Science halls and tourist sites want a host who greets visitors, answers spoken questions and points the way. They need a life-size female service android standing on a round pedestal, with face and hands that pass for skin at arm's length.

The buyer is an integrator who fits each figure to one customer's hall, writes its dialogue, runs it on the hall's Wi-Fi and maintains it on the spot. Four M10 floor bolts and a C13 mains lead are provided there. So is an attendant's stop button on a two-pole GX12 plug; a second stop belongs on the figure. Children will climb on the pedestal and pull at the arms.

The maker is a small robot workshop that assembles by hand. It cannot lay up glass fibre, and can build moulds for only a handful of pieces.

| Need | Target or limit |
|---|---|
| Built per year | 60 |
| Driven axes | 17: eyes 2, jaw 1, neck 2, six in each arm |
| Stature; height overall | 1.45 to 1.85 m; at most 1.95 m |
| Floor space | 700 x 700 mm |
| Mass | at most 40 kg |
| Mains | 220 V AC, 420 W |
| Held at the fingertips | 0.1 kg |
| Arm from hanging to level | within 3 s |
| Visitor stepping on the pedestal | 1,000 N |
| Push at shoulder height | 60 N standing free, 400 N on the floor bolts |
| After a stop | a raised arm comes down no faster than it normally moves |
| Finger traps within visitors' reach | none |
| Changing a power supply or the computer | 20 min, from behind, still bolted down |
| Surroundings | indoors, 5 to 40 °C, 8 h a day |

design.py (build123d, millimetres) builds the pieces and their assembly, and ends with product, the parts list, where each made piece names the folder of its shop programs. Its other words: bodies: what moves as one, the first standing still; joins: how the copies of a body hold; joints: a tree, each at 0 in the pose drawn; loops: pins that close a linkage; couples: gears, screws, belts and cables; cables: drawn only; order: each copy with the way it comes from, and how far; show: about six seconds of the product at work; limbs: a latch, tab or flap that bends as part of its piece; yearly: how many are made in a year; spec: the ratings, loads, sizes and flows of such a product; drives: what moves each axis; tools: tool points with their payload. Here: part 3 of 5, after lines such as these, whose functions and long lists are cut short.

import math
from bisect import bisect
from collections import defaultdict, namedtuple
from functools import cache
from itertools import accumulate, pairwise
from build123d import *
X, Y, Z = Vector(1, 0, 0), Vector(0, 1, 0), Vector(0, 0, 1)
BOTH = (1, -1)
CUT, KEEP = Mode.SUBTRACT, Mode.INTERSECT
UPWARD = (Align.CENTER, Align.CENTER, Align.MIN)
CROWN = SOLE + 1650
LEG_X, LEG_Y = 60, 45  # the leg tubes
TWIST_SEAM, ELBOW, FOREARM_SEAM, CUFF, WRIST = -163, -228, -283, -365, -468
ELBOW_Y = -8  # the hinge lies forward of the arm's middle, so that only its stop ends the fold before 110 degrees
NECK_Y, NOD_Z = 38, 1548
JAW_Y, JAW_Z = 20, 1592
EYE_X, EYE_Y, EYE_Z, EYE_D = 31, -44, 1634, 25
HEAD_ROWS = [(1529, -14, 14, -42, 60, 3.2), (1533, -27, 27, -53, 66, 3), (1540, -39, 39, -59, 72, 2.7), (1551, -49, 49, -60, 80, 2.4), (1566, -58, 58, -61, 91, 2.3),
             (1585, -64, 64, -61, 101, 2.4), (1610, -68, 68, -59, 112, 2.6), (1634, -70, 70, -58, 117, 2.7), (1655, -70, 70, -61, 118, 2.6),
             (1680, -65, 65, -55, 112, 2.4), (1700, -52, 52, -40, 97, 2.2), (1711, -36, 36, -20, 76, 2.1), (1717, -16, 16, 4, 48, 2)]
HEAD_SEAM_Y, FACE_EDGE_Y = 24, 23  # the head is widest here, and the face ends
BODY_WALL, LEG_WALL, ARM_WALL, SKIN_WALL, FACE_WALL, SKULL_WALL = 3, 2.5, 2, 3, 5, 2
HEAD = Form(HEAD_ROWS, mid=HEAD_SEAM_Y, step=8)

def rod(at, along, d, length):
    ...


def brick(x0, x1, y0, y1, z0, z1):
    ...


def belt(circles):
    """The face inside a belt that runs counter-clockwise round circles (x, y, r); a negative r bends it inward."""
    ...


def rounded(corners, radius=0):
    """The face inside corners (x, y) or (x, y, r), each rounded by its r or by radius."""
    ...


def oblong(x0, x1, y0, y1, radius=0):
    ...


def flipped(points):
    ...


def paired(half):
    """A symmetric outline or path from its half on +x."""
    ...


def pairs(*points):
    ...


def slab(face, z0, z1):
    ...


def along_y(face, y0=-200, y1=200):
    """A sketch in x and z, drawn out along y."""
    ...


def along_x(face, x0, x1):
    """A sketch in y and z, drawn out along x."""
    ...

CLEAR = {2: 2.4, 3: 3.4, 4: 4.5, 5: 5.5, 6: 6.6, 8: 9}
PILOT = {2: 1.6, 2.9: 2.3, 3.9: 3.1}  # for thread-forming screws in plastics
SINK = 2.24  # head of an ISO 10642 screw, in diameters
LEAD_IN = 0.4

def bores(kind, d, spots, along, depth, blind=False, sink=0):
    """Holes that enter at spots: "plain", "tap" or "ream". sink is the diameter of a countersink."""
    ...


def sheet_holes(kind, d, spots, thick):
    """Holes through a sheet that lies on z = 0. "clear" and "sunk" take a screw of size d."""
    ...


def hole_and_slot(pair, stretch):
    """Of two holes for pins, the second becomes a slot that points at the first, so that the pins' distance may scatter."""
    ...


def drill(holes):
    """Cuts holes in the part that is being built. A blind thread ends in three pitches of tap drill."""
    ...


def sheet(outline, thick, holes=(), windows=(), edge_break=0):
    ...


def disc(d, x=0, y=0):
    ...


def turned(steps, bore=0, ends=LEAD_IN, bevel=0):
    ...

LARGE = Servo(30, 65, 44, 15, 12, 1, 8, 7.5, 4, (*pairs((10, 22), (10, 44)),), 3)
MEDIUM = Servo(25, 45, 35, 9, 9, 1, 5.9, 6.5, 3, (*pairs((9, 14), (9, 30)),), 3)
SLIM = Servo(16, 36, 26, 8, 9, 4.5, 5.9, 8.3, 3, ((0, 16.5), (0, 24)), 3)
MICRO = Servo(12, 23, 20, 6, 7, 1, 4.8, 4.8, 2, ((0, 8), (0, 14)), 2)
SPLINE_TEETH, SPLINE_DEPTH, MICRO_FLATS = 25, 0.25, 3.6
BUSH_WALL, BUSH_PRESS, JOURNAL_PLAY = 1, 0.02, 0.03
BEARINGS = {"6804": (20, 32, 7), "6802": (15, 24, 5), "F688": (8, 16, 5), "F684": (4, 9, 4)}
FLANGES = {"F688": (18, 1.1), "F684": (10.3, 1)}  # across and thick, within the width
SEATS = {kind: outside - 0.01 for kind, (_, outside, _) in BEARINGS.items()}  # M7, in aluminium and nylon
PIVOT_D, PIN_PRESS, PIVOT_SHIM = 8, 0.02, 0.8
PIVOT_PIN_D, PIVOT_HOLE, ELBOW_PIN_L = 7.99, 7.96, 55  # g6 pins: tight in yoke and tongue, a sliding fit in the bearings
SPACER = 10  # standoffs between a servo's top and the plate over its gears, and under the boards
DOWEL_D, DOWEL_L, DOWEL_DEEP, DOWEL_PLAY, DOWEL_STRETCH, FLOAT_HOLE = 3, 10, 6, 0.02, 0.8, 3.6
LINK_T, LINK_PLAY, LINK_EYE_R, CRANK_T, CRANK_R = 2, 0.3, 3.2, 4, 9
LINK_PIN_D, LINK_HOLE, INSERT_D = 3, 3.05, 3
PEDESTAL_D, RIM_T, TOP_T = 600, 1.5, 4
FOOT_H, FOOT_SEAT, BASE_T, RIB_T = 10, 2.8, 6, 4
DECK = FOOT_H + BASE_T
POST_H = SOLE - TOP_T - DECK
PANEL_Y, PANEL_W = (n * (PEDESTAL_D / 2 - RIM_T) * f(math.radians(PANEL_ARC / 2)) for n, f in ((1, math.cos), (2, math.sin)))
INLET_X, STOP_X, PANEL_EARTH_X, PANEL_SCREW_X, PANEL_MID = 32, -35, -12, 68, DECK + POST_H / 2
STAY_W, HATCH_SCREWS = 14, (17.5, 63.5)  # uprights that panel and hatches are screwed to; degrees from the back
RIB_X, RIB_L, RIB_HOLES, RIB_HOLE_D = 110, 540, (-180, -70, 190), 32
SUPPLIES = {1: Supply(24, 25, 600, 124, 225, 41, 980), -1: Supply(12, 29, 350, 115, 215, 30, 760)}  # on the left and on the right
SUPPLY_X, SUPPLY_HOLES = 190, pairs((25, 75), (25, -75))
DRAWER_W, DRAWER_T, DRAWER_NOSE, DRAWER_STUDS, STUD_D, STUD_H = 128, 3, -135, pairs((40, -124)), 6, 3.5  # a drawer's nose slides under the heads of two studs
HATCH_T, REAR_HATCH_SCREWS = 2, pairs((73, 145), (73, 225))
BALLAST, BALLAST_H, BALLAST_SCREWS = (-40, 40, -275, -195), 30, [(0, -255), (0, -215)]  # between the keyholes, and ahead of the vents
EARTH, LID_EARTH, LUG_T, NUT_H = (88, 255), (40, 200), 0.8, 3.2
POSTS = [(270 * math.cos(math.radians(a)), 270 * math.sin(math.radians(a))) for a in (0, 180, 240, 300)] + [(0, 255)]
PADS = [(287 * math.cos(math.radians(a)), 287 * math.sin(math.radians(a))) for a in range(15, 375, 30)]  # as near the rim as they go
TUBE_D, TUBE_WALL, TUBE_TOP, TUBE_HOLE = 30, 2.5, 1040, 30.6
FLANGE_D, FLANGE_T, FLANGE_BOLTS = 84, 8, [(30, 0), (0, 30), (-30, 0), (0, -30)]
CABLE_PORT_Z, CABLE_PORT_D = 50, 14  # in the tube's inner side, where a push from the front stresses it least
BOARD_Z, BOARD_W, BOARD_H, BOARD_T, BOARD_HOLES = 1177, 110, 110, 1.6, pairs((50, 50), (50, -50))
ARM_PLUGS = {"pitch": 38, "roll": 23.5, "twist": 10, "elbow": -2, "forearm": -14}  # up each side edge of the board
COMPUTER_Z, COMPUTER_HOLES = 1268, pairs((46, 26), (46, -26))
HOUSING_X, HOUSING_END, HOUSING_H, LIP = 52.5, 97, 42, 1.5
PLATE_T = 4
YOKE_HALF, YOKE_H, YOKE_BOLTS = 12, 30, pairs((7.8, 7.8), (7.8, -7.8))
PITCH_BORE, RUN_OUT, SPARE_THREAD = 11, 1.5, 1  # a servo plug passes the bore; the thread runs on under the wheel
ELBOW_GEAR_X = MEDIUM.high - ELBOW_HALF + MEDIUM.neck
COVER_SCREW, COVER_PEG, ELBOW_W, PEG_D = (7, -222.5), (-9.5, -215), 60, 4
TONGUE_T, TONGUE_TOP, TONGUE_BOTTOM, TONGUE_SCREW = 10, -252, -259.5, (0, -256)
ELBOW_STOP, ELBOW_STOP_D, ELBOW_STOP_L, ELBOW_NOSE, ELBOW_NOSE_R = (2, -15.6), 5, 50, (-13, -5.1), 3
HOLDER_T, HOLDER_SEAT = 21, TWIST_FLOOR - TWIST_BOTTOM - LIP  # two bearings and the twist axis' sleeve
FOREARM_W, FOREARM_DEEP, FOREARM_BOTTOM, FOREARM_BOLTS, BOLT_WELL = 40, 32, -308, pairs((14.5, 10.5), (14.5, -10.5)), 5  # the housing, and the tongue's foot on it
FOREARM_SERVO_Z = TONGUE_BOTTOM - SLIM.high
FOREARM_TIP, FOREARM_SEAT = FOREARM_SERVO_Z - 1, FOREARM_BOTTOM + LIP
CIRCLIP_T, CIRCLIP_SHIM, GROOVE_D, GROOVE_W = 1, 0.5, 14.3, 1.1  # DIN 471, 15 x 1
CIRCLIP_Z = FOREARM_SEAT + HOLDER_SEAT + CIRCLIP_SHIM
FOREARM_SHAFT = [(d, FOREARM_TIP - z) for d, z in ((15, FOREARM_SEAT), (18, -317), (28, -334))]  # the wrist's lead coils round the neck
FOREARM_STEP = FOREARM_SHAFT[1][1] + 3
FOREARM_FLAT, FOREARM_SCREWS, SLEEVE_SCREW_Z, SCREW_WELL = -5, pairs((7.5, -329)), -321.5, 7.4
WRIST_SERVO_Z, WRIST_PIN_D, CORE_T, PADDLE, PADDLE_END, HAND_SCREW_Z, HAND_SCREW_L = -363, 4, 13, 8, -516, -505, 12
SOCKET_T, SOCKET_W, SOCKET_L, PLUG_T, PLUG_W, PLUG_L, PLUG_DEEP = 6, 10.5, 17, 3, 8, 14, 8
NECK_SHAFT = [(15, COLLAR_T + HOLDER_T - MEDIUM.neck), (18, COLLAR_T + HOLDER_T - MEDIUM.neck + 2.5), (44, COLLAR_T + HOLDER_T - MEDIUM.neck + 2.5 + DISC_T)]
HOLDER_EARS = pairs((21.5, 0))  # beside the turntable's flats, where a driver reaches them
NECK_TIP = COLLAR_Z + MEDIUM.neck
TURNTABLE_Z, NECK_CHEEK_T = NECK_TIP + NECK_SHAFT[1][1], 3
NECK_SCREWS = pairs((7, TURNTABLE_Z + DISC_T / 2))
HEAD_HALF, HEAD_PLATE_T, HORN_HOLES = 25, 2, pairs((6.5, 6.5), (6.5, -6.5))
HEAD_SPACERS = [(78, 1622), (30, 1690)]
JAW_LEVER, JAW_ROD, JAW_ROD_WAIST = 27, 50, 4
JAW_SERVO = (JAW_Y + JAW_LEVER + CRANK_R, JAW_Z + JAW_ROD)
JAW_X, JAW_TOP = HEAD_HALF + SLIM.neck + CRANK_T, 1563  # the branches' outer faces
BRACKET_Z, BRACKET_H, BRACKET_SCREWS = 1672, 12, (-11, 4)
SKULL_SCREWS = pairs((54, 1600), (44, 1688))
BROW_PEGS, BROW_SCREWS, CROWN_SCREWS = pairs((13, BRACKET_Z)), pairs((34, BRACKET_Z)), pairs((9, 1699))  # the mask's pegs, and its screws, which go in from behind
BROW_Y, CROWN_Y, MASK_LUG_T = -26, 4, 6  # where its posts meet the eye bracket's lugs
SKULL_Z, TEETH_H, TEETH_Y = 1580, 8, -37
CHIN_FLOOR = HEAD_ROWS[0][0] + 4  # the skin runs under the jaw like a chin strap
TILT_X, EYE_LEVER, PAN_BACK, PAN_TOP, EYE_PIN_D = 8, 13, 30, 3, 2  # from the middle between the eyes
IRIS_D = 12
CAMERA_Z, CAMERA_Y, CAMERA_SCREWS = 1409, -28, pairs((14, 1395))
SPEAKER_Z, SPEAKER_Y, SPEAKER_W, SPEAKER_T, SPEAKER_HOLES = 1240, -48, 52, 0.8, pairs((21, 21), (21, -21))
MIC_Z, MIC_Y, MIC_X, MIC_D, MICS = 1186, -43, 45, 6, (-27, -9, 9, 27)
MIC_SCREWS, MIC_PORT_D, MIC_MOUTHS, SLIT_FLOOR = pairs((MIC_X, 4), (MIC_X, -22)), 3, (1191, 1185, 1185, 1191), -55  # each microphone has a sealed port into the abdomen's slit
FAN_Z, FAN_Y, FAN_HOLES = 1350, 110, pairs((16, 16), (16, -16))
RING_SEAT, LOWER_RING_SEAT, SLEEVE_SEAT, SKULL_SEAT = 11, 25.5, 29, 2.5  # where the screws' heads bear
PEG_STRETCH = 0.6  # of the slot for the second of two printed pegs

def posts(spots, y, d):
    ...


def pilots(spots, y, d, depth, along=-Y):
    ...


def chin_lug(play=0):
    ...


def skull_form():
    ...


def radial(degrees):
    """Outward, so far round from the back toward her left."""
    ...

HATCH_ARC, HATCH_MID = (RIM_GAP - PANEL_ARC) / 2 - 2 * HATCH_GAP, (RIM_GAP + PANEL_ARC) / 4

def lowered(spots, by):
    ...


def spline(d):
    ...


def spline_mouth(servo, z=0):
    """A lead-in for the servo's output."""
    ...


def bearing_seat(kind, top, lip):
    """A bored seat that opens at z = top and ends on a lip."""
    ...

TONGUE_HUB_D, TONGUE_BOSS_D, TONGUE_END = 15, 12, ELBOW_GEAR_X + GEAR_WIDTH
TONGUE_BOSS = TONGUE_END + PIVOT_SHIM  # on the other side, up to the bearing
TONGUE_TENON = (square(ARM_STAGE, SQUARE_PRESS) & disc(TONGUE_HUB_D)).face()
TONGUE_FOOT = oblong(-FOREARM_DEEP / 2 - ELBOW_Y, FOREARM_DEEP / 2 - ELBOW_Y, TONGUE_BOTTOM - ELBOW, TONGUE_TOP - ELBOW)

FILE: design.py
TONGUE_HOLES = (bores("ream", PIVOT_HOLE, [(0, 0, TONGUE_END)], -Z, TONGUE_END + TONGUE_BOSS, sink=PIVOT_D + 2 * LEAD_IN)
                + [h for s in BOTH for h in bores("tap", 3, [(TONGUE_SCREW[0] - ELBOW_Y, TONGUE_SCREW[1] - ELBOW, s * FOREARM_W / 2)], Z * -s, 7.5, True)]
                + bores("tap", 4, [(y - ELBOW_Y, TONGUE_BOTTOM - ELBOW, x) for x, y in FOREARM_BOLTS], Y, TONGUE_TOP - TONGUE_BOTTOM)
                + bores("plain", CLEAR[3], [(y - ELBOW_Y, TONGUE_BOTTOM - ELBOW, 0) for _, y in SLIM.holes], Y, TONGUE_TOP - TONGUE_BOTTOM)
                + bores("ream", ELBOW_STOP_D - PIN_PRESS, [(*ELBOW_STOP, TONGUE_T / 2)], -Z, TONGUE_T, sink=ELBOW_STOP_D + 2 * LEAD_IN))


def tongue_outline():
    low, high, toe = TONGUE_BOTTOM - ELBOW, TONGUE_TOP - ELBOW, 1 - FOREARM_DEEP / 2 - ELBOW_Y
    return belt([(0, 0, TONGUE_HUB_D / 2), (-10.5, -10, -5.5), (-10.5, high + 6, -5.5), (toe, high - 1, 1), (toe, low + 1, 1), (34.5, low + 1, 1), (34.5, high - 1, 1), (18, high + 6, -6)])


@cache
def make_elbow_tongue():
    """A web from the hinge down to a wide foot, which the forearm's housing is bolted to."""
    with BuildPart() as tongue:
        extrude(tongue_outline(), TONGUE_T / 2, dir=Z, both=True)
        extrude((tongue_outline() & TONGUE_FOOT).face(), FOREARM_W / 2, dir=Z, both=True)
        add([rod((0, 0, 0), Z, TONGUE_HUB_D, ELBOW_GEAR_X), rod((0, 0, 0), -Z, TONGUE_BOSS_D, TONGUE_BOSS), slab(TONGUE_TENON, ELBOW_GEAR_X, TONGUE_END)])
        chamfer(tongue.faces().sort_by(Axis.Z)[-1].edges(), LEAD_IN)
        drill(TONGUE_HOLES)
    return tongue.part

FOREARM_H, SERVO_SLOT, SERVO_FLOOR, SEAT_WAY_D = TONGUE_BOTTOM - FOREARM_BOTTOM, SLIM.wide + 0.5, FOREARM_SERVO_Z - 0.5 - FOREARM_BOTTOM, 25
FOREARM_HOUSING_HOLES = sheet_holes("clear", 4, FOREARM_BOLTS, FOREARM_H) + bores("plain", 7.5, [(x, y, 0) for x, y in FOREARM_BOLTS], Z, BOLT_WELL, True)


@cache
def make_forearm_housing():
    """Its legs pass the servo on both sides, so that the servo bears torque only. The bearings go in from above, and the hand hangs on the lip."""
    with BuildPart() as housing:
        Box(FOREARM_W, FOREARM_DEEP, FOREARM_H, align=UPWARD)
        add(brick(-SERVO_SLOT / 2, SERVO_SLOT / 2, -FOREARM_DEEP, FOREARM_DEEP, SERVO_FLOOR, FOREARM_H), mode=CUT)
        add(rod((0, 0, LIP + HOLDER_SEAT), Z, SEAT_WAY_D, FOREARM_H), mode=CUT)
        bearing_seat("6802", LIP + HOLDER_SEAT, LIP)
        drill(FOREARM_HOUSING_HOLES)
    return housing.part


def socket(servo, length, start=0):
    """Cuts a spline through a web that begins at z = start, and a well beyond it."""
    extrude(Pos(0, 0, start) * spline(servo.spline), web(servo), dir=Z, mode=CUT)
    drill(spline_mouth(servo, start) + bores("plain", SCREW_WELL, [(0, 0, length)], -Z, length - start - web(servo)))


def web(servo):
    return math.ceil(servo.reach - servo.neck)


COLLAR_WELL = (SLIM.collar + 0.5, SLIM.neck - FOREARM_SERVO_Z + FOREARM_TIP)  # the shaft's tip reaches over the servo's collar
GROOVE_END = FOREARM_TIP - CIRCLIP_Z
FOREARM_SHAFT_HOLES = (bores("tap", 3, [(x, FOREARM_FLAT, FOREARM_TIP - z) for x, z in FOREARM_SCREWS], Y, 7, True)
                       + [h for s in BOTH for h in bores("tap", 3, [(s * FOREARM_SHAFT[-1][0] / 2, 0, FOREARM_TIP - SLEEVE_SCREW_Z)], X * -s, 7, True)])


@cache
def make_forearm_shaft():
    with BuildPart() as shaft:
        add(turned(FOREARM_SHAFT))
        add(brick(-20, 20, FOREARM_FLAT, -20, FOREARM_STEP, FOREARM_SHAFT[-1][1]), mode=CUT)
        add(slab((disc(20) - disc(GROOVE_D)).face(), GROOVE_END - GROOVE_W, GROOVE_END), mode=CUT)
        socket(SLIM, FOREARM_SHAFT[-1][1], COLLAR_WELL[1])
        drill(FOREARM_SHAFT_HOLES + bores("plain", COLLAR_WELL[0], [(0, 0, 0)], Z, COLLAR_WELL[1]))
    return shaft.part


WRIST_PLATE_HOLES = (sheet_holes("clear", 3, lowered(FOREARM_SCREWS + [(0, WRIST_SERVO_Z + y) for _, y in SLIM.holes], WRIST), PLATE_T)
                     + sheet_holes("ream", WRIST_PIN_D + 0.05, [(0, 0)], PLATE_T))


@cache
def make_wrist_plate():
    top = FOREARM_TIP - FOREARM_STEP - 0.2 - WRIST
    outline = belt([(0, 0, 6), (10, top - 3, 3), (-10, top - 3, 3)])
    return sheet(outline, PLATE_T, WRIST_PLATE_HOLES, [disc(SLIM.collar + 1, 0, WRIST_SERVO_Z - WRIST)])


CORE_SLOT, CORE_SLOT_END = PLATE_T + 0.4, -7.5
CORE_HOLES = (sheet_holes("ream", WRIST_PIN_D - PIN_PRESS, [(0, 0)], CORE_T) + bores("tap", 2, [(CRANK_R, 0, CORE_T)], -Z, (CORE_T - CORE_SLOT) / 2)
              + bores("tap", 4, [(PADDLE / 2, HAND_SCREW_Z - WRIST, CORE_T / 2)], -X, PADDLE))


def core_outline():
    """A fork, and under the hinge a paddle that fits either hand."""
    end, waist = PADDLE_END - WRIST + 2, PADDLE / 2 + 4
    return belt([(-4, 2.5, 3), (-4, -7, 3), (-waist, -15, -4), (2 - PADDLE / 2, end, 2), (PADDLE / 2 - 2, end, 2), (waist, -15, -4), (9.5, -4, 3), (9.5, 2.5, 3)])


@cache
def make_hand_core():
    with BuildPart() as core:
        extrude(core_outline(), CORE_T, dir=Z)
        add(brick(-20, 20, CORE_SLOT_END, 20, (CORE_T - CORE_SLOT) / 2, (CORE_T + CORE_SLOT) / 2), mode=CUT)
        drill(CORE_HOLES)
    return core.part


CRANK_HOLES = sheet_holes("tap", 2, [(0, CRANK_R)], CRANK_T)


@cache
def make_crank():
    return sheet(belt([(0, 0, 5.5), (0, CRANK_R, 3.5)]), CRANK_T, CRANK_HOLES, [spline(SLIM.spline)])


def rod_holes(length):
    return bores("ream", LINK_HOLE, [(0, 0, LINK_T), (0, length, LINK_T)], -Z, LINK_T)


@cache
def make_push_rod(length):
    return sheet(belt([(0, 0, LINK_EYE_R), (0, length, LINK_EYE_R)]), LINK_T, rod_holes(length))


# ================================================================ Neck and head
HOLDER_OUTLINE = belt([(0, 0, 15), (*HOLDER_EARS[0], 4.5), (0, 0, 15), (*HOLDER_EARS[1], 4.5)])
HOLDER_HOLES = sheet_holes("clear", 3, HOLDER_EARS, HOLDER_T)


@cache
def make_bearing_holder():
    with BuildPart() as holder:
        extrude(HOLDER_OUTLINE, HOLDER_T, dir=Z)
        bearing_seat("6802", HOLDER_T, HOLDER_T - HOLDER_SEAT)
        drill(HOLDER_HOLES)
    return holder.part


NECK_SHAFT_HOLES = [h for s in BOTH for h in bores("tap", 3, [(s * MEDIUM.high / 2, y, z - NECK_TIP) for y, z in NECK_SCREWS], X * -s, 6, True)]


@cache
def make_neck_turntable():
    with BuildPart() as table:
        add(turned(NECK_SHAFT))
        Box(MEDIUM.high, 60, NECK_SHAFT[-1][1], align=UPWARD, mode=KEEP)
        socket(MEDIUM, NECK_SHAFT[-1][1])
        drill(NECK_SHAFT_HOLES)
    return table.part


NECK_CHEEK_HOLES = sheet_holes("clear", 3, lowered(NECK_SCREWS, NOD_Z) + [(x, -y) for x, y in MEDIUM.holes], NECK_CHEEK_T)


@cache
def make_neck_cheek():
    return sheet(rounded(paired([(14, TURNTABLE_Z - NOD_Z, 2), (14, 11, 10)])), NECK_CHEEK_T, NECK_CHEEK_HOLES, [disc(11), oblong(-7, 7, -72, -40, 6)])


def from_nod(spots):
    return [(y - NECK_Y, z - NOD_Z, *r) for y, z, *r in spots]


HEAD_PLATE_HOLES = (sheet_holes("ream", SEATS["F684"], [(0, 0)], HEAD_PLATE_T) + sheet_holes("clear", 4, from_nod(HEAD_SPACERS + [(JAW_Y, JAW_Z)]), HEAD_PLATE_T)
                    + sheet_holes("clear", 3, HORN_HOLES + from_nod([(y, BRACKET_Z) for y in BRACKET_SCREWS] + [(JAW_SERVO[0], JAW_SERVO[1] + y) for _, y in SLIM.holes]), HEAD_PLATE_T))


@cache
def make_head_plate():
    """Its stem is narrow, to swing within the rim of the neck's skin."""
    outline = belt(from_nod([(NECK_Y, NOD_Z, 14), (86, 1570, -32), (*HEAD_SPACERS[0], 7), (JAW_SERVO[0] + 4, 1668, 8), (*HEAD_SPACERS[1], 7), (BRACKET_SCREWS[0], BRACKET_Z, 7),
                             (JAW_Y, JAW_Z, 7), (12, 1572, -12)]))
    windows = [disc(SLIM.collar + 1, *from_nod([JAW_SERVO])[0]), rounded(from_nod([(40, 1588), (63, 1618), (16, 1646)]), 5)]
    return sheet(outline, HEAD_PLATE_T, HEAD_PLATE_HOLES, windows)


JAW_HOLES = (bores("ream", SEATS["F684"], [(JAW_X, JAW_Y, JAW_Z)], -X, 4) + bores("ream", SEATS["F684"], [(-JAW_X, JAW_Y, JAW_Z)], X, 4)
             + bores("plain", INSERT_D, [(JAW_X, JAW_Y + JAW_LEVER, JAW_Z)], -X, 4))


def palate(low, high):
    """A shelf behind the lips, on which the teeth stand."""
    return HEAD.solid(FACE_WALL + 1, low, high) & brick(-30, 30, -80, -36, low - 1, high + 1)


@cache
def make_jaw():
    """Its branches arch over the ball of the neck."""
    branch = belt([(JAW_Y, JAW_Z, 7.5), (-8, 1578, 6), (-33, 1557, 5), (10, 1553, -26), (JAW_Y + JAW_LEVER, JAW_Z, 4.5)])
    with BuildPart() as jaw:
        add(skull_form())
        add(along_x(rounded([(-26, JAW_TOP), (-26, 1547), (-37, CHIN_FLOOR - 3), (-80, CHIN_FLOOR - 3), (-80, JAW_TOP)]), -60, 60), mode=KEEP)
        add(HEAD.solid(FACE_WALL + 4, CHIN_FLOOR + 4, JAW_TOP + 1), mode=CUT)
        add([palate(JAW_TOP - 2.5, JAW_TOP), chin_lug()])
        add([along_x(branch, s * (JAW_X - 4), s * JAW_X) for s in BOTH])
        drill(JAW_HOLES)
    return jaw.part


@cache
def make_jaw_rod():
    """Waisted, so that it passes the head of the crank's screw when the mouth is wide open."""
    blend, neck = 3, 4
    x = JAW_ROD_WAIST / 2 + blend
    outline = belt([(0, 0, LINK_EYE_R), (x, neck, -blend), (x, JAW_ROD - neck, -blend), (0, JAW_ROD, LINK_EYE_R), (-x, JAW_ROD - neck, -blend), (-x, neck, -blend)])
    return sheet(outline, LINK_T, rod_holes(JAW_ROD))


@cache
def make_teeth():
    with BuildPart() as teeth_row:
        with BuildSketch():
            Ellipse(22, 17)
            Ellipse(18, 13, mode=CUT)
            split(bisect_by=Plane.XZ)
            with Locations(*(Location((22 * math.cos(a), 17 * math.sin(a), 0)) for a in (math.radians(270 + 21 * k) for k in range(-3, 4)))):
                Circle(0.7, mode=CUT)
        extrude(amount=TEETH_H - 0.3)
    return teeth_row.part


def skull(half, depth, inside):
    top = HEAD_ROWS[-1][0] - depth
    with BuildPart() as part:
        add(HEAD.solid(depth, SKULL_Z, top))
        add(HEAD.solid(depth + SKULL_WALL, SKULL_Z - 1, top - SKULL_WALL).cut(*inside), mode=CUT)
        add(brick(-100, 100, HEAD_SEAM_Y + half * 0.01, half * 200, 0, CROWN), mode=KEEP)
    return part.part


@cache
def make_skull_front():
    """With the face bonded to it, it is a mask that draws off forward."""
    inside = posts(SKULL_SCREWS, HEAD_SEAM_Y + 1, 8) + posts(BROW_PEGS, EYE_Y - 0.5, 8) + posts(BROW_SCREWS, BROW_Y, 8) + posts(CROWN_SCREWS, CROWN_Y, 8)
    with BuildPart() as front:
        add(skull(-1, FACE_WALL, inside))
        add(palate(SKULL_Z, SKULL_Z + 2.5))
        add(along_y(oblong(-50, 50, EYE_Z - 18, EYE_Z + 20, 14), -80, -20), mode=CUT)  # for the eyes
        add([Plane((x, EYE_Y - 1, z), z_dir=Y) * turned([(PEG_D, 6)], ends=0.5) for x, z in BROW_PEGS])
        drill(pilots(SKULL_SCREWS, HEAD_SEAM_Y, 2.9, 9) + pilots(BROW_SCREWS, BROW_Y, 2.9, 11.5) + pilots(CROWN_SCREWS, CROWN_Y, 2.9, 11.5))
    return front.part


@cache
def make_skull_rear():
    with BuildPart() as rear:
        add(skull(1, 0, [rod((x, HEAD_SEAM_Y - 1, z), Y, 11, 120) for x, z in SKULL_SCREWS]))
        drill(bores("plain", CLEAR[3], [(x, HEAD_SEAM_Y, z) for x, z in SKULL_SCREWS], Y, 10) + bores("plain", 7, [(x, HEAD_SEAM_Y + SKULL_SEAT, z) for x, z in SKULL_SCREWS], Y, 120))
    return rear.part


# The eye unit is drawn about the middle between the eyes.
@cache
def make_eye_bracket():
    z, back, wall = BRACKET_Z - EYE_Z, BRACKET_SCREWS[1] - EYE_Y + 6, TILT_X - MICRO.high
    with BuildPart() as bracket:
        add(slab(rounded(paired([(18, 0), (18, back - 30), (HEAD_HALF, back - 27), (HEAD_HALF, back)]), 1), z - BRACKET_H / 2, z + BRACKET_H / 2))
        for (x, height), y, edge in ((BROW_SCREWS[0], BROW_Y, BRACKET_H / 2), (CROWN_SCREWS[0], CROWN_Y, 5)):  # lugs for the mask
            add(along_y(oblong(-x - edge, x + edge, z - BRACKET_H / 2, height - EYE_Z + edge, 4), y - EYE_Y, y - EYE_Y + MASK_LUG_T))
        add(slab(oblong(-10, 10, 10, 28, 4), 0, 60), mode=CUT)
        add(along_x(rounded([(-5.5, 3), (5.5, 3), (7, z - 2), (0, z - 2), (0, z - 8), (-5.5, 20)], 1), wall - 4, wall))
        drill(bores("plain", CLEAR[2], [(wall, 0, y) for _, y in MICRO.holes], -X, 4))
        for s in BOTH:
            drill(bores("plain", PILOT[2.9], [(s * HEAD_HALF, y - EYE_Y, z) for y in BRACKET_SCREWS], X * -s, 9))
        drill(hole_and_slot(bores("plain", PEG_D + 0.3, [(x, 0, z) for x, _ in BROW_PEGS], Y, 7, sink=PEG_D + 1.3), PEG_STRETCH))
        for spots, y in ((BROW_SCREWS, BROW_Y), (CROWN_SCREWS, CROWN_Y)):
            drill(bores("plain", CLEAR[3], [(x, y - EYE_Y, height - EYE_Z) for x, height in spots], Y, MASK_LUG_T))
    return bracket.part


def flats():
    """Section of a micro servo's output."""
    return disc(MICRO.spline) & oblong(-MICRO_FLATS / 2, MICRO_FLATS / 2, -5, 5)


CRADLE_HUB = 7
CRADLE_HOLES = bores("plain", EYE_PIN_D + 0.2, [(s * EYE_X, 0, 2) for s in BOTH], -Z, 4) + bores("plain", PILOT[2], [(TILT_X + MICRO.neck + CRANK_T / 2, -CRADLE_HUB, 0)], Y, CRADLE_HUB - MICRO_FLATS / 2)


@cache
def make_eye_cradle():
    floor, cheek = PAN_TOP - MICRO.high, TILT_X + MICRO.neck
    with BuildPart() as cradle:
        add(brick(-EYE_X, EYE_X, 15.5, 22, -2, 2))
        add([slab(belt([(s * EYE_X, 0, 3), (s * EYE_X, 19.5, 2.5)]), -2, 2) for s in BOTH])
        add(along_x(belt([(0, 0, CRADLE_HUB), (18, -3, 4.5)]), cheek, cheek + CRANK_T))
        add([brick(-6, cheek + 2, 19, 23, floor - 3, 0), brick(-6, 6, 19, PAN_BACK + 18, floor - 3, floor)])
        add(Plane((cheek, 0, 0), x_dir=Y, z_dir=X) * slab(flats(), 0, CRANK_T), mode=CUT)
        drill(CRADLE_HOLES + bores("plain", CLEAR[2], [(0, PAN_BACK + y, floor) for _, y in MICRO.holes], -Z, 3))
    return cradle.part


LEVER_Z = PAN_TOP + MICRO.neck
EYEBALL_HOLES = bores("plain", EYE_PIN_D + 0.1, [(0, 0, EYE_D / 2)], -Z, EYE_D) + bores("plain", PILOT[2], [(0, EYE_LEVER, LEVER_Z + CRANK_T)], -Z, CRANK_T)
IRIS_SEAT = 9.5


@cache
def make_eyeball():
    with BuildPart() as eye:
        Sphere(EYE_D / 2, rotation=(0, 0, 90))
        add(slab(belt([(0, 0, 3.4), (14, 10, 2), (-14, 10, 2)]) + oblong(-16, 16, 10, 20), -2.15, 2.15), mode=CUT)
        add(slab(belt([(0, 6, 3), (0, EYE_LEVER, 2.8)]), LEVER_Z, LEVER_Z + CRANK_T))
        drill(EYEBALL_HOLES + bores("plain", IRIS_D + 0.1, [(0, -IRIS_SEAT, 0)], -Y, 5))
    return eye.part


@cache
def make_iris():
    with BuildPart() as iris:
        Sphere(EYE_D / 2, rotation=(0, 0, 90))
        add(rod((0, -IRIS_SEAT, 0), -Y, IRIS_D, 5), mode=KEEP)
    return iris.part


EYE_CRANK_HOLES = sheet_holes("plain", PILOT[2], [(0, EYE_LEVER)], CRANK_T)


@cache
def make_eye_crank():
    return sheet(belt([(0, 0, 4.5), (0, EYE_LEVER, 3)]), CRANK_T, EYE_CRANK_HOLES, [flats()])


EYE_LINK_HOLES = bores("ream", LINK_HOLE, [(EYE_X, 0, LINK_T), (-EYE_X, 0, LINK_T), (0, PAN_BACK, LINK_T)], -Z, LINK_T)


@cache
def make_eye_link():
    half = [(5.5, PAN_BACK - 7.2, -4), (EYE_X, 0, 3.2), (8, PAN_BACK, 3.2)]
    return sheet(belt(half + flipped(half[::-1])), LINK_T, EYE_LINK_HOLES)


@cache
def make_motion_board():
    pegs = pairs(*((BOARD_W / 2 - 4.8, ARM_PLUGS[name]) for name in ("pitch", "roll")))  # of the 24 V plugs
    return sheet(oblong(-BOARD_W / 2, BOARD_W / 2, -BOARD_H / 2, BOARD_H / 2), BOARD_T, sheet_holes("plain", 3.2, BOARD_HOLES, BOARD_T) + sheet_holes("plain", 3, pegs, BOARD_T))


# ================================================================ Bought parts
def servo_holes(servo):
    faces = [(-servo.high, Z)] + [(0, -Z)] * (servo is not MICRO)
    holes = [h for z, way in faces for h in bores("tap", servo.thread, [(x, y, z) for x, y in servo.holes], way, 7)]
    return holes + bores("tap", 4, [(0, 0, -servo.high)], Z, 7) * (servo is MEDIUM)  # the idle end of the output's axis


def socket_at(servo, side=1):
    """Where the bus lead plugs in, one on each flank."""
    return Vector(side * (servo.wide / 2 - 1), servo.long - servo.nose - 8, -servo.high / 2)


@cache
def make_servo_case(servo):
    with BuildPart() as case:
        add(slab(oblong(-servo.wide / 2, servo.wide / 2, -servo.nose, servo.long - servo.nose, servo.wide / 8), -servo.high, 0))
        with Locations(socket_at(servo), socket_at(servo, -1)):
            Box(4, 5, 9, mode=CUT)
        drill(servo_holes(servo) + bores("plain", servo.collar + 0.2, [(0, 0, 0)], -Z, 4))
    return case.part


def output_holes(servo):
    return bores("tap", servo.screw, [(0, 0, servo.reach)], -Z, 8.5)


@cache
def make_servo_output(servo):
    with BuildPart() as output:
        add(rod((0, 0, -3.9), Z, servo.collar, servo.neck + 3.9))
        add(slab(flats() if servo is MICRO else spline(servo.spline), servo.neck, servo.reach))
        drill(output_holes(servo))
    return output.part


HORN_T = HEAD_HALF - MEDIUM.high / 2 - MEDIUM.neck
HORN_TAPS = bores("tap", 3, [(x, y, HORN_T) for x, y in HORN_HOLES], -Z, 4)


@cache
def make_servo_horn():
    with BuildPart() as horn:
        add(turned([(10, HORN_T - 4), (24, HORN_T)]))
        extrude(spline(MEDIUM.spline), HORN_T, dir=Z, mode=CUT)
        drill(HORN_TAPS)
    return horn.part


@cache
def make_bearing_ring(kind, outer):
    bore, d, wide = BEARINGS[kind]
    parting = bore + 0.32 * (d - bore)
    with BuildPart() as ring:
        Cylinder((d if outer else parting) / 2, wide, align=UPWARD)
        if outer and kind in FLANGES:
            Cylinder(FLANGES[kind][0] / 2, FLANGES[kind][1], align=UPWARD)
        drill(bores("plain", parting + 0.1 if outer else bore, [(0, 0, 0)], Z, wide))
        if outer:  # the shields lie under the faces
            drill(bores("plain", d - 0.3 * (d - bore), [(0, 0, 0)], Z, 0.3) + bores("plain", d - 0.3 * (d - bore), [(0, 0, wide)], -Z, 0.3))
    return ring.part


@cache
def make_screw(head, d, length):
    """The origin is the face that bears on the work, or the top of a countersunk head."""
    across, high = {"cap": (1.5 * d + 1, d), "button": (1.9 * d, 0.55 * d), "flange": (2.3 * d, 0.55 * d), "pan": (1.9 * d, 0.8 * d), "sunk": (SINK * d, 0), "set": (0.8 * d, 0), "grub": (0.8 * d, 0)}[head]
    if not high:
        top = [(d / 2, -abs(d - across) / 2), (across / 2, 0)]
    else:
        top = [(d / 2, 0), (across / 2, 0), (across / 2, high * {"cap": 0.9, "pan": 0.55}.get(head, 0.2)), (across * {"cap": 0.45, "pan": 0.33}.get(head, 0.27), high)]
    tip = (0.2 * d, 0.8 * d) if head == "pan" else (0.38 * d, 0.12 * d)
    section = Wire.make_polygon([(r, 0, z) for r, z in [(0, -length), (tip[0], -length), (d / 2, tip[1] - length), *top, (0, high)]])
    with BuildPart() as screw:
        add(Solid.revolve(Face(section), 360, Axis.Z))
        with BuildSketch(Plane.XY.offset(high)):
            RegularPolygon({"cap": 0.4, "set": 0.23, "grub": 0.25}.get(head, 0.33) * d, 6, major_radius=False)
        extrude(amount=-0.4 * d, mode=CUT)
    return screw.part


LINK_PIN_L = LINK_T + LINK_PLAY + 0.1


@cache
def make_link_screw(length):
    with BuildPart() as screw:
        add([rod((0, 0, -length), Z, 2, length), rod((0, 0, 0), Z, LINK_PIN_D, LINK_PIN_L), rod((0, 0, LINK_PIN_L), Z, 5, 1.4)])
        add(brick(-3, 3, -0.3, 0.3, LINK_PIN_L + 0.7, 9), mode=CUT)
    return screw.part


@cache
def make_ring(bore, d, length):
    """A shim, spacer or pin."""
    with BuildPart() as ring:
        Cylinder(d / 2, length, align=UPWARD)
        if bore:
            Cylinder(bore / 2, length, align=UPWARD, mode=CUT)
        else:
            chamfer(ring.edges().filter_by(GeomType.CIRCLE), d / 16)
    return ring.part


@cache
def make_weld_stud():
    with BuildPart() as stud:
        Cylinder(2, 10, align=UPWARD)
        chamfer(stud.edges().sort_by(Axis.Z)[-1], 0.5)
    return stud.part


@cache
def make_hexagon(thread, across, length):
    """A nut or standoff."""
    with BuildPart() as nut:
        with BuildSketch():
            RegularPolygon(across / 2, 6, major_radius=False)
            Circle(thread / 2, mode=CUT)
        extrude(amount=length)
    return nut.part


@cache
def make_standoff():
    """Male-female, M3: its stud points down from z = 0."""
    with BuildPart() as standoff:
        with BuildSketch():
            RegularPolygon(5.5 / 2, 6, major_radius=False)
        extrude(amount=SPACER)
        add(rod((0, 0, 0), -Z, 3, 6))
        chamfer(standoff.edges().sort_by(Axis.Z)[0], 0.3)
        add(rod((0, 0, SPACER), -Z, 3, 6), mode=CUT)
    return standoff.part


@cache
def make_bush(bush):
    """Its flange lies on z = 0, its body goes down into the seat."""
    with BuildPart() as ring:
        add(rod((0, 0, 0), -Z, bush.seat + BUSH_PRESS, bush.long - BUSH_WALL))
        chamfer(ring.edges().sort_by(Axis.Z)[0], 0.3)
        Cylinder(bush.flange / 2, BUSH_WALL, align=UPWARD)
        drill(bores("plain", bush.bore, [(0, 0, BUSH_WALL)], -Z, bush.long, sink=bush.bore + 1))
    return ring.part


@cache
def make_circlip():
    with BuildPart() as ring:
        with BuildSketch():
            with Locations((0, 0.4)):
                Circle(GROOVE_D / 2 + 1.8)
            with Locations((0, -7.5)):
                Rectangle(10.1, 6.5)  # the lugs
            Circle(GROOVE_D / 2 + 3.6, mode=KEEP)
            Circle(GROOVE_D / 2, mode=CUT)
            Rectangle(3.3, 15, align=(Align.CENTER, Align.MAX), mode=CUT)
            with Locations(*pairs((3.4, -8.4))):
                Circle(0.85, mode=CUT)
        extrude(amount=CIRCLIP_T)
    return ring.part


@cache
def make_insert():
    with BuildPart() as insert:
        add(rod((0, 0, 0), -Z, INSERT_D, 4))
        drill(bores("tap", 2, [(0, 0, 0)], -Z, 4))
    return insert.part


@cache
def make_slotted_nut():  # DIN 981 KM2
    with BuildPart() as nut:
        add(turned([(25, 5)], 15))
        with PolarLocations(12.5, 4):
            Box(4, 4, 5, align=UPWARD, mode=CUT)
    return nut.part


@cache
def make_grommet(hole, grip, bore):
    with BuildPart() as grommet:
        add([rod((0, 0, 0), Z, hole, grip), rod((0, 0, 0), -Z, hole + 2, 1.5), rod((0, 0, grip), Z, hole + 2, 1.5)])
        add(rod((0, 0, -2), Z, bore, grip + 4), mode=CUT)
    return grommet.part


CABLE_BUSH_BORE, CABLE_BUSH_FLANGE, CABLE_BUSH_GRIP, CABLE_BUSH_SLIT = 9.2, (14, 1), 0.2, 0.4


@cache
def make_cable_bush():
    """It lines the yoke's bore, and is slit to go on after the leads are threaded. Its flange lies on z = 0."""
    with BuildPart() as bush:
        add([rod((0, 0, 0), -Z, PITCH_BORE + CABLE_BUSH_GRIP, 2 * YOKE_HALF), rod((0, 0, 0), Z, *CABLE_BUSH_FLANGE)])
        drill(bores("plain", CABLE_BUSH_BORE, [(0, 0, CABLE_BUSH_FLANGE[1])], -Z, 2 * YOKE_HALF + CABLE_BUSH_FLANGE[1], sink=CABLE_BUSH_BORE + 1.6))
        Box(CABLE_BUSH_FLANGE[0], CABLE_BUSH_SLIT, 6 * YOKE_HALF, align=(Align.MIN, Align.CENTER, Align.CENTER), mode=CUT)
    return bush.part


def plug_section(play=0):
    """Keyed by a bevel."""
    x, y = PLUG_T / 2 + play, PLUG_W / 2 + play
    return rounded([(-x, -y), (x, -y), (x, y - 1), (x - 1, y), (-x, y)])


@cache
def make_lead_socket():
    """Its mouth is at z = 0, its adhesive base faces -x."""
    with BuildPart() as housing:
        Box(SOCKET_T, SOCKET_W, SOCKET_L, align=(Align.CENTER, Align.CENTER, Align.MAX))
        add([slab(plug_section(0.05), -PLUG_DEEP, 0), brick(0, SOCKET_T, -1.7, 1.7, -6, -2)], mode=CUT)
    return housing.part


@cache
def make_lead_plug():
    """Placed as its socket is. It passes the pitch shaft's bore lengthwise."""
    with BuildPart() as housing:
        add(slab(plug_section(), -PLUG_DEEP, PLUG_L - PLUG_DEEP))
        add(along_y(rounded([(PLUG_T / 2, -5.5), (PLUG_T / 2 + 0.4, -2.05), (PLUG_T / 2, -2.05)]), -1.5, 1.5))  # the latch
    return housing.part


CABLE_TIE_BUNDLE = 8  # diameter of the bundle that it is drawn round
CABLE_TIE_W = 3.6  # strap width
CABLE_TIE_T = 1.2  # strap thickness
CABLE_TIE_HEAD_L = 6.4  # head length, along the strap
CABLE_TIE_HEAD_W = 8.8  # width over all, across the head or its screw eye
CABLE_TIE_HEAD_H = 4.6  # head height, outward from the bundle
CABLE_TIE_HOLE = 4.4  # screw hole in the eye, 0 without one
CABLE_TIE_EYE_T = 1.8  # thickness of the eye, 0 without one
TIE_STAND, TIE_REACH = (CABLE_TIE_BUNDLE + CABLE_TIE_T + CABLE_TIE_HEAD_L) / 2, CABLE_TIE_BUNDLE / 2 + CABLE_TIE_HEAD_H + CABLE_TIE_HOLE  # from the eye's back to the bundle


def make_cable_tie_tie():
    r = CABLE_TIE_BUNDLE / 2
    with BuildPart() as tie:
        with Locations((-r - CABLE_TIE_T / 2, 0, -r - CABLE_TIE_HEAD_H / 2)):
            Box(CABLE_TIE_HEAD_L, CABLE_TIE_HEAD_W, CABLE_TIE_HEAD_H)
            fillet(tie.edges().filter_by(Axis.Z), CABLE_TIE_HEAD_L / 5)
            fillet(tie.faces().sort_by(Axis.Z)[0].edges(), CABLE_TIE_T / 3)
            Box(CABLE_TIE_T * 2, CABLE_TIE_W + 0.6, CABLE_TIE_HEAD_H, mode=Mode.SUBTRACT)  # the slot for the tail
            Box(CABLE_TIE_T, CABLE_TIE_W, CABLE_TIE_HEAD_H)  # the tail, cut flush
        with BuildSketch(Plane.XZ):  # the strap leaves the head sideways and comes back down into it
            Circle(r + CABLE_TIE_T)
            with Locations((-(r + CABLE_TIE_T) / 2, -(r + CABLE_TIE_T) / 2)):
                Rectangle(r + CABLE_TIE_T, r + CABLE_TIE_T)
            Circle(r, mode=Mode.SUBTRACT)
            with Locations((-r / 2, -r / 2)):
                Rectangle(r, r, mode=Mode.SUBTRACT)
        extrude(amount=CABLE_TIE_W / 2, both=True)
        if CABLE_TIE_HOLE:  # the screw eye below the head, its back flush with the head's side, so that the tail runs along the wall
            with BuildSketch(Plane((-r - CABLE_TIE_T / 2 - CABLE_TIE_HEAD_L / 2, 0, -r - CABLE_TIE_HEAD_H - CABLE_TIE_HOLE), (0, 1, 0), (1, 0, 0))):
                Circle(CABLE_TIE_HOLE)
                with Locations((0, CABLE_TIE_HOLE / 2 + 0.5)):
                    Rectangle(1.4 * CABLE_TIE_HOLE, CABLE_TIE_HOLE + 1)
                Circle(CABLE_TIE_HOLE / 2, mode=Mode.SUBTRACT)
            extrude(amount=CABLE_TIE_EYE_T)
    return tie.part


@cache
def make_rubber_foot():
    with BuildPart() as foot:
        Cone(8.5, 10, FOOT_H, align=(Align.CENTER, Align.CENTER, Align.MAX))
        drill(bores("plain", 4.3, [(0, 0, 0)], -Z, FOOT_H) + bores("plain", 9, [(0, 0, -FOOT_SEAT)], -Z, FOOT_H))
    return foot.part


SUPPLY_TAPS = bores("tap", 4, [(x, y, 0) for x, y in SUPPLY_HOLES], Z, 4.5)


def supply_ends(supply):
    """Its terminals: live, neutral, earth, three minus, three plus."""
    return [Vector(-50 + 9.5 * k, supply.long / 2 - 8.5, 17) for k in range(9)]


@cache
def make_power_supply(supply):
    x, end, top = supply.wide / 2, supply.long / 2, supply.high
    with BuildPart() as case:
        add([brick(-x, x, -end, end - 17, 0, top), brick(-x, x, end - 17.5, end, 0, 1.5), brick(-55.5, 31.5, end - 17.5, end - 2, 0, 15)])
        add([rod(p - Z * 2, Z, 6.5, 2) for p in supply_ends(supply)] + [brick(wall, wall + 1.5, end - 17.5, end - 2, 15, 25) for wall in (-55.5 + 9.5 * k for k in range(10))])
        add([rod((0, -69, top - 1), Z, 60, 1) - rod((0, -69, top - 1), Z, 26, 1), *(brick(-45, 45, y, y + 4, top - 1, top) for y in range(-20, 80, 10))], mode=CUT)
        drill(SUPPLY_TAPS)
    return case.part


@cache
def make_mains_inlet():
    with BuildPart() as inlet:
        add([slab(oblong(-25.75, 25.75, -15.5, 15.5, 2), 0, 3), slab(oblong(-23.7, 23.7, -13.7, 13.7, 2.3), -24, 0)])
        add(slab(rounded([(-21.8, -12.3), (-10.2, -12.3), (-5.2, -7.3), (-5.2, 7.3), (-10.2, 12.3), (-21.8, 12.3)]), -13.5, 3), mode=CUT)
        add([brick(x - 2, x + 2, y - 1, y + 1, -14, 1.5) for x, y in ((-15.5, -7), (-15.5, 7), (-11.5, 0))] + [brick(8, 20, -9, 9, 3, 5), brick(-3, 4, -11, 11, 3, 3.6)])
        add([brick(x - 2.4, x + 2.4, y - 0.4, y + 0.4, -32, -24) for x, y in ((-11.5, 0), (14, 4), (14, -4))])
        add([along_x(rounded([(s * 13.6, -RIM_T - 0.05), (s * 14.4, -RIM_T - 0.05), (s * 13.6, -8.5)]), -4, 4) for s in BOTH])  # snaps
    return inlet.part


@cache
def make_stop_button():
    with BuildPart() as button:
        add([rod((0, 0, -13), Z, 22, 13), rod((0, 0, 0), Z, 29.5, 11), rod((0, 0, 11), Z, 18, 9), rod((0, 0, 20), Z, 30, 19)])
        fillet(button.edges().group_by(Axis.Z)[-1], 9)
    return button.part


@cache
def make_stop_nut():
    with BuildPart() as nut:
        add(turned([(29, 6)], 22))
    return nut.part


@cache
def make_ring_terminal():
    with BuildPart() as terminal:
        add([sheet(belt([(0, 0, 4.25), (7, 0, 1.7)]), LUG_T, windows=[disc(4.3)]), rod((7.5, 0, 2.45), X, 4.9, 10.5)])
    return terminal.part


@cache
def make_stop_socket():
    """GX12-2: its flange lies behind the panel, at z = 0."""
    with BuildPart() as socket_shell:
        add([rod((0, 0, -6.5), Z, 12, 16), rod((0, 0, 0), -Z, 15, 2)] + [rod((x, 0, -10), Z, 1, 4) for x in (-2.7, 2.7)])
        drill(bores("plain", 9.6, [(0, 0, 1)], Z, 10))
    return socket_shell.part


@cache
def make_stop_plug():
    """GX12-2."""
    with BuildPart() as bridge:
        add([rod((0, 0, 4.5), Z, 15, 8.6), rod((0, 0, 13), Z, 13, 11), rod((0, 0, 24), Z, 9, 11)])
        add(rod((0, 0, 4.5), Z, 12, 5), mode=CUT)
        add(rod((0, 0, 1.2), Z, 9.3, 9))
    return bridge.part


@cache
def make_stop_contacts():
    with BuildPart() as contacts:
        add([slab(oblong(-14.75, 14.75, -14.75, 14.75, 2), -19, -13), brick(-19, 19, -10, 10, -47, -19)])
    return contacts.part


@cache
def make_computer():
    with BuildPart() as computer:
        add(sheet(oblong(-50, 50, -30, 30, 3), BOARD_T, sheet_holes("plain", 3.2, COMPUTER_HOLES, BOARD_T)))
        add([brick(-18, 18, -18, 18, BOARD_T, 5), brick(34, 51, -17, -3, BOARD_T, 16), brick(34, 51, 3, 17, BOARD_T, 16), brick(-50, -40, -16, 16, BOARD_T, 9)])
        add([brick(x, x + 1.5, -18, 18, 5, 14) for x in range(-18, 18, 5)])
    return computer.part


@cache
def make_camera():
    with BuildPart() as camera:  # M12 x 0.5 lens
        add(sheet(oblong(-17, 17, -17, 15, 2), BOARD_T, sheet_holes("plain", 3.2, lowered(CAMERA_SCREWS, CAMERA_Z), BOARD_T)))
        add([brick(-8, 8, -8, 8, BOARD_T, 9), rod((0, 0, 9), Z, 14, 19)])
        drill(bores("plain", 8, [(0, 0, 28)], -Z, 1, sink=10))
    return camera.part


@cache
def make_speech_module():
    with BuildPart() as module:
        add(sheet(oblong(-MIC_X - 5, MIC_X + 5, -30, 10, 3), BOARD_T, sheet_holes("plain", 3.2, MIC_SCREWS, BOARD_T)))
        add([rod((x, 0, BOARD_T), Z, MIC_D, 2.7) for x in MICS] + [brick(-7, 7, -24, -10, BOARD_T, 3)])
    return module.part


@cache
def make_speaker():
    with BuildPart() as speaker:
        add(sheet(oblong(*(s * SPEAKER_W / 2 for s in (-1, 1, -1, 1)), 5), SPEAKER_T, sheet_holes("clear", 3, SPEAKER_HOLES, SPEAKER_T)))
        add([Solid.make_cone(21, 23.4, 18, Plane.XY.offset(-18)), rod((0, 0, -32), Z, 40, 14)])
        add(Solid.make_cone(8, 21, 12, Plane.XY.offset(-11.2)), mode=CUT)
    return speaker.part

@cache
def make_fan():
    with BuildPart() as fan:
        add(sheet(oblong(-20, 20, -20, 20, 3.4), 10, sheet_holes("plain", 3.5, FAN_HOLES, 10), [disc(37.4)]))
        Cylinder(10.5, 9.5, align=UPWARD)
        add([Rot(0, 0, a) * brick(10, 19.2, -1.5, 1.5, 0, 2) for a in (30, 150, 270)] + [Rot(0, 0, k * 360 / 7) * Pos(14, 0, 6) * Rot(35, 0, 0) * brick(-4.5, 3.8, -4.5, 4.5, -0.4, 0.4) for k in range(7)])
    return fan.part


# ================================================================ Putting it together
# Screws and nuts in metal go in with medium thread locker, the earth bonds excepted. Gears and plain pivots are greased.
PLACES, BODIES = defaultdict(list), defaultdict(list)
JOINS, JOINTS, COUPLES, LOOPS, LIMBS, DRIVES, TOOLS, SCREWS = [], [], [], [], [], [], [], {}
HANDS = {1: "left", -1: "right"}
SERVO_NAMES = {LARGE: "Shoulder servo", MEDIUM: "Medium servo", SLIM: "Slim servo", MICRO: "Eye servo"}
TORQUES = {LARGE: (5.3, 15.7), MEDIUM: (1.6, 4.9), SLIM: (0.5, 1.5), MICRO: (0.14, 0.44)}  # rated and stall, N m
MESH_LOSS = 0.06
HEADS = {"cap": ("Cap screw", "ISO4762 M"), "button": ("Button screw", "ISO7380 M"), "sunk": ("Countersunk screw", "ISO10642 M"), "set": ("Set screw", "grub screw, forming its own thread in nylon, M"),
         "pan": ("Tapping screw", "TAPPING "), "flange": ("Flange screw", "flanged button head screw M"), "grub": ("Grub screw", "ISO4026 M")}


def at(origin, z_dir=Z, x_dir=None):
    return Plane(Vector(origin), x_dir=x_dir, z_dir=z_dir).location


def listed(vector):
    return [round(v, 4) for v in vector]


def meshed(wheel_place, centre, stage):
    """The way in which a pinion at this centre must point its first tooth to lie in mesh with the wheel."""
    plane = Plane(wheel_place)
    spot = plane.to_local_coords(Vector(centre))
    bearing = math.degrees(math.atan2(spot.Y, spot.X))
    return plane.x_dir.rotate(Axis((0, 0, 0), plane.z_dir), bearing * (1 + stage.wheel / stage.pinion) + 180 + 180 / stage.pinion)


class Bench:
    """A group as it is built up. It notes each copy's place, body, joins and way in; sizes are given in its frame."""

    def __init__(self, name, body="frame", frame=Location()):
        self.name, self.body, self.frame, self.steps = name, body, frame, []

    def aside(self, name, body=None):
        return Bench(name, body or self.body, self.frame)

    def point(self, spot):
        return listed((self.frame * Pos(Vector(spot))).position)

    def way(self, direction):
        return listed(Vector(self.point(direction)) - self.frame.position)

    def copy(self, piece, place, body=None, **joins):
        PLACES[piece].append(self.frame * place)
        name = f"{piece}-{len(PLACES[piece])}"
        BODIES[body or self.body].append(name)
        JOINS.extend([name, other, how] for how, others in joins.items() for other in ([others] if isinstance(others, str) else others))
        return name

    def step(self, names, way, travel=200):
        """way: where the copies come from, or a list of moves from their place outward."""
        moves = {"path": [self.way(move) for move in way]} if isinstance(way, list) else {"from": self.way(way), "travel": travel}
        self.steps.append({"put": names, **(moves if self.steps else {})})
        return names

    def put(self, piece, place, way=Z, travel=120, body=None, **joins):
        return self.step([self.copy(piece, place, body, **joins)], way, travel)[0]

    def each(self, piece, spots, way, travel=120, body=None, **joins):
        """Copies that stand at spots and point along the way they come from."""
        return self.step([self.copy(piece, at(p, way), body, **joins) for p in spots], way, travel)

    def take(self, group, way, travel=200):
        self.steps.append({"group": group.name, "steps": group.steps})
        self.step(["@" + group.name], way, travel)

    def screws(self, head, d, length, spots, way, body=None):
        piece = f"{HEADS[head][0]} {'' if head == 'pan' else 'M'}{d}x{length}"
        SCREWS[piece] = head, d, length
        return self.each(piece, spots, way, length + 60, body)

    def dowels(self, spots, way, seat):
        self.each("Dowel", [Vector(p) - way * DOWEL_DEEP for p in spots], way, 30, press=seat)

    def bearing(self, kind, spot, axis, way, outer_body, inner_body, **joins):
        rings = [self.copy(f"Bearing {kind} outer ring", at(spot, axis), outer_body, **joins), self.copy(f"Bearing {kind} inner ring", at(spot, axis), inner_body)]
        return self.step(rings, way, 80)[1]

    def bearing_pair(self, holder, floor, way, inner_body):
        """Two 6802 with their sleeve and spacer, in a seat that ends at floor. Gives the inner rings."""
        wide = BEARINGS["6802"][2]
        first = self.bearing("6802", floor, way, way, self.body, inner_body, press=holder)
        self.put("Twist sleeve", at(floor + way * wide, way), way)
        self.put("Twist spacer", at(floor + way * wide, way), way, body=inner_body)
        return first, self.bearing("6802", floor + way * (HOLDER_SEAT - wide), way, way, self.body, inner_body, press=holder)

    def servo(self, kind, top, out, tail, way, output_body, turned_to=None):
        """Gives the two copies, and a function for its screws' places at a height over its top face."""
        plane = Plane(Vector(top), tail.cross(out), out)
        names = [self.copy(SERVO_NAMES[kind] + " case", plane.location), self.copy(SERVO_NAMES[kind] + " output", at(top, out, turned_to or plane.x_dir), output_body)]
        return self.step(names, way, 120), lambda height: [plane.from_local_coords((x, y, height)) for x, y in kind.holes]

    def pinion(self, piece, kind, top, out, turned_to, body, way=None):
        return self.put(piece, at(top + out * kind.neck, out, turned_to), way or out, 60, body)

    def bush(self, stage, mouth, way, seat):
        self.put(f"Bush {stage.bush.bore}x{stage.bush.seat}", at(mouth, way), way, press=seat)

    def crank(self, piece, kind, top, out, turned_to, body):
        """A crank on a servo's spline, and the screw that keeps it there."""
        self.put(piece, at(top + out * kind.neck, out, turned_to), out, 60, body)
        self.screws("flange", kind.screw, 6 if kind is MICRO else 8, [top + out * (kind.neck + CRANK_T)], out, body)

    def hinge(self, name, on, moves, spot, axis, span=None, **more):
        JOINTS.append({"name": name, "type": "hinge", "on": on, "moves": moves, "at": self.point(spot), "axis": self.way(axis), **({"range": span} if span else {}), **more})

    def loop(self, between, spot, axis, along=None):
        LOOPS.append({"between": between, "at": self.point(spot), "axis": self.way(axis), **({"type": "slot", "along": self.way(along)} if along else {})})

    def limb(self, name, skin, box, spot, axis, span):
        LIMBS.append({"name": name, "of": skin, "box": box, "at": self.point(spot), "axis": self.way(axis), "range": span})


def drive(joint, servo, kind, speed, gears=None, ratio=1):
    gain = abs(ratio) * (1 - MESH_LOSS * bool(gears))
    DRIVES.append({"joint": joint, "by": servo, "rated": round(TORQUES[kind][0] * gain, 2), "peak": round(TORQUES[kind][1] * gain, 2), "speed": speed})
    if gears:
        COUPLES.append({"follows": joint + " pinion", "drive": joint, "ratio": ratio, "between": gears})


def level(spots, z, x0=0, y0=0):
    return [(x0 + x, y0 + y, z) for x, y in spots]


def upright(spots, y, z0=0):
    return [(x, y, z0 + z) for x, z in spots]


def sideways(spots, x, y0=0, z0=0):
    return [(x, y0 + y, z0 + z) for y, z in spots]


def build_pedestal(main):
    base, below = main.put("Base plate", Pos(0, 0, FOOT_H)), FOOT_H - HATCH_T
    ribs = {s: main.put("Base rib", at((s * RIB_X + RIB_T / 2, 0, PANEL_MID), -X, Z), weld=base) for s in BOTH}
    main.put("Pedestal rim", Pos(0, 0, FOOT_H), weld=base)
    chord = math.sqrt((PEDESTAL_D / 2 - RIM_T) ** 2 - (STAY_W / 2) ** 2)
    for s in BOTH:
        for face, out in [(Vector(s * PANEL_SCREW_X, PANEL_Y - RIM_T), Y), *((radial(s * angle) * chord, radial(s * angle)) for angle in HATCH_SCREWS)]:
            main.put("Rim stay", at(face + Z * PANEL_MID, -out, Z), weld=base)
    main.step([main.copy("Rubber foot", Pos(p)) for p in level(PADS, FOOT_H)], -Z)
    main.screws("button", 4, 8, level(PADS, FOOT_H - FOOT_SEAT), -Z)
    main.put("Ballast", Pos(0, 0, DECK))
    main.screws("cap", 8, 16, level(BALLAST_SCREWS, FOOT_H), -Z)
    inlet, bond = main.aside("inlet group"), ("Earth lock washer", "Earth lug", "Earth nut")  # it comes out on its leads, and lays the middle bay open
    panel = inlet.put("Inlet panel", at((0, PANEL_Y - RIM_T, PANEL_MID), Y, -X))
    inlet.each("Earth stud", [(PANEL_EARTH_X, PANEL_Y, PANEL_MID)], Y)  # its seat is masked from the powder, so the lock washer bites bare steel
    for k, piece in enumerate(bond):
        inlet.put(piece, at((PANEL_EARTH_X, PANEL_Y - RIM_T - k * LUG_T, PANEL_MID), -Y, -Z), -Y)
    inlet.put("Mains inlet", at((INLET_X, PANEL_Y, PANEL_MID), Y, -X), Y, snap=panel)
    remote = at((STOP_X, PANEL_Y - RIM_T, PANEL_MID), Y, X)  # for an attendant's stop button; the plug bridges it when there is none
    inlet.put("Remote stop socket", remote, -Y, 40)
    inlet.put("Remote stop nut", remote * Pos(0, 0, RIM_T), Y, 40)
    inlet.put("Remote stop plug", remote, Y, 40)
    main.take(inlet, Y)
    main.screws("button", 4, 8, upright(pairs((PANEL_SCREW_X, PANEL_MID)), PANEL_Y), Y)
    main.each("Earth stud", level([EARTH], FOOT_H), -Z)
    for k, piece in enumerate(bond):
        main.put(piece, at((*EARTH, DECK + k * LUG_T), Z, -X))
    for k, piece in enumerate(bond[1:]):  # the lid's lead, under a nut of its own
        main.put(piece, at((*EARTH, DECK + NUT_H + (2 + k) * LUG_T), Z, -Y))
    for s in BOTH:
        main.each("Rib grommet", [(s * (RIB_X - RIB_T / 2), RIB_HOLES[-1], PANEL_MID)], X * s, 30, snap=ribs[s])
        post = main.aside(HANDS[s] + " leg post")
        flange = post.put("Leg flange", Pos(s * LEG_X, LEG_Y, DECK))
        tube = post.put("Leg tube", at((s * LEG_X, LEG_Y, DECK), Z, X * s), weld=flange)
        main.take(post, Z)
        main.each("Leg grommet", [(s * (LEG_X - TUBE_D / 2 + 5.5), LEG_Y, CABLE_PORT_Z)], X * -s, 30, snap=tube)
        main.screws("cap", 8, 16, level(FLANGE_BOLTS, FOOT_H, s * LEG_X, LEG_Y), -Z)
        main.each("Spacer 4x3.5", level(DRAWER_STUDS, DECK, s * SUPPLY_X), Z)
        main.screws("flange", 4, 8, level(DRAWER_STUDS, DECK + STUD_H, s * SUPPLY_X), Z)
        drawer = main.aside(HANDS[s] + " supply group")  # wired while it stands drawn out
        tray = drawer.put(f"{HANDS[s].title()} supply tray", Pos(0, 0, DECK))
        drawer.put("Supply hatch", Pos(0, 0, FOOT_H) * Rot(0, 0, -s * HATCH_MID), Y, weld=tray)
        drawer.put(f"Power supply {SUPPLIES[s].volts} V", Pos(s * SUPPLY_X, 0, DECK + DRAWER_T))
        drawer.screws("sunk", 4, 6, level(SUPPLY_HOLES, DECK, s * SUPPLY_X), -Z)  # in bare seats, so that the drawer shares the supply's earth
        main.take(drawer, Y, 450)
        for out in (radial(s * angle) for angle in HATCH_SCREWS):
            main.screws("button", 4, 8, [out * (PEDESTAL_D / 2) + Z * PANEL_MID], out)
    lid = main.aside("pedestal lid")
    under = top = lid.put("Pedestal top", Pos(0, 0, DECK + POST_H))
    lid.each("Weld stud", level([*POSTS, LID_EARTH], DECK + POST_H), -Z, weld=top)
    lid.each("Standoff M4x60", level(POSTS, DECK + POST_H), -Z)
    main.take(lid, Z, TUBE_TOP)
    main.screws("button", 4, 12, level(POSTS, FOOT_H), -Z)
    for k, piece in enumerate(bond):  # through the rear hatchway
        main.put(piece, at((*LID_EARTH, DECK + POST_H - k * LUG_T), -Z, X), -Z)
    main.put("Rear hatch", Pos(0, 0, below), -Z)
    main.screws("button", 4, 6, level(REAR_HATCH_SCREWS, below), -Z)
    for s in BOTH:
        for part in ("foot", "shin", "knee", "thigh"):
            under = main.put(f"{HANDS[s].title()} {part} shell", Location(), Z, TUBE_TOP, glue=top if part == "foot" else under)
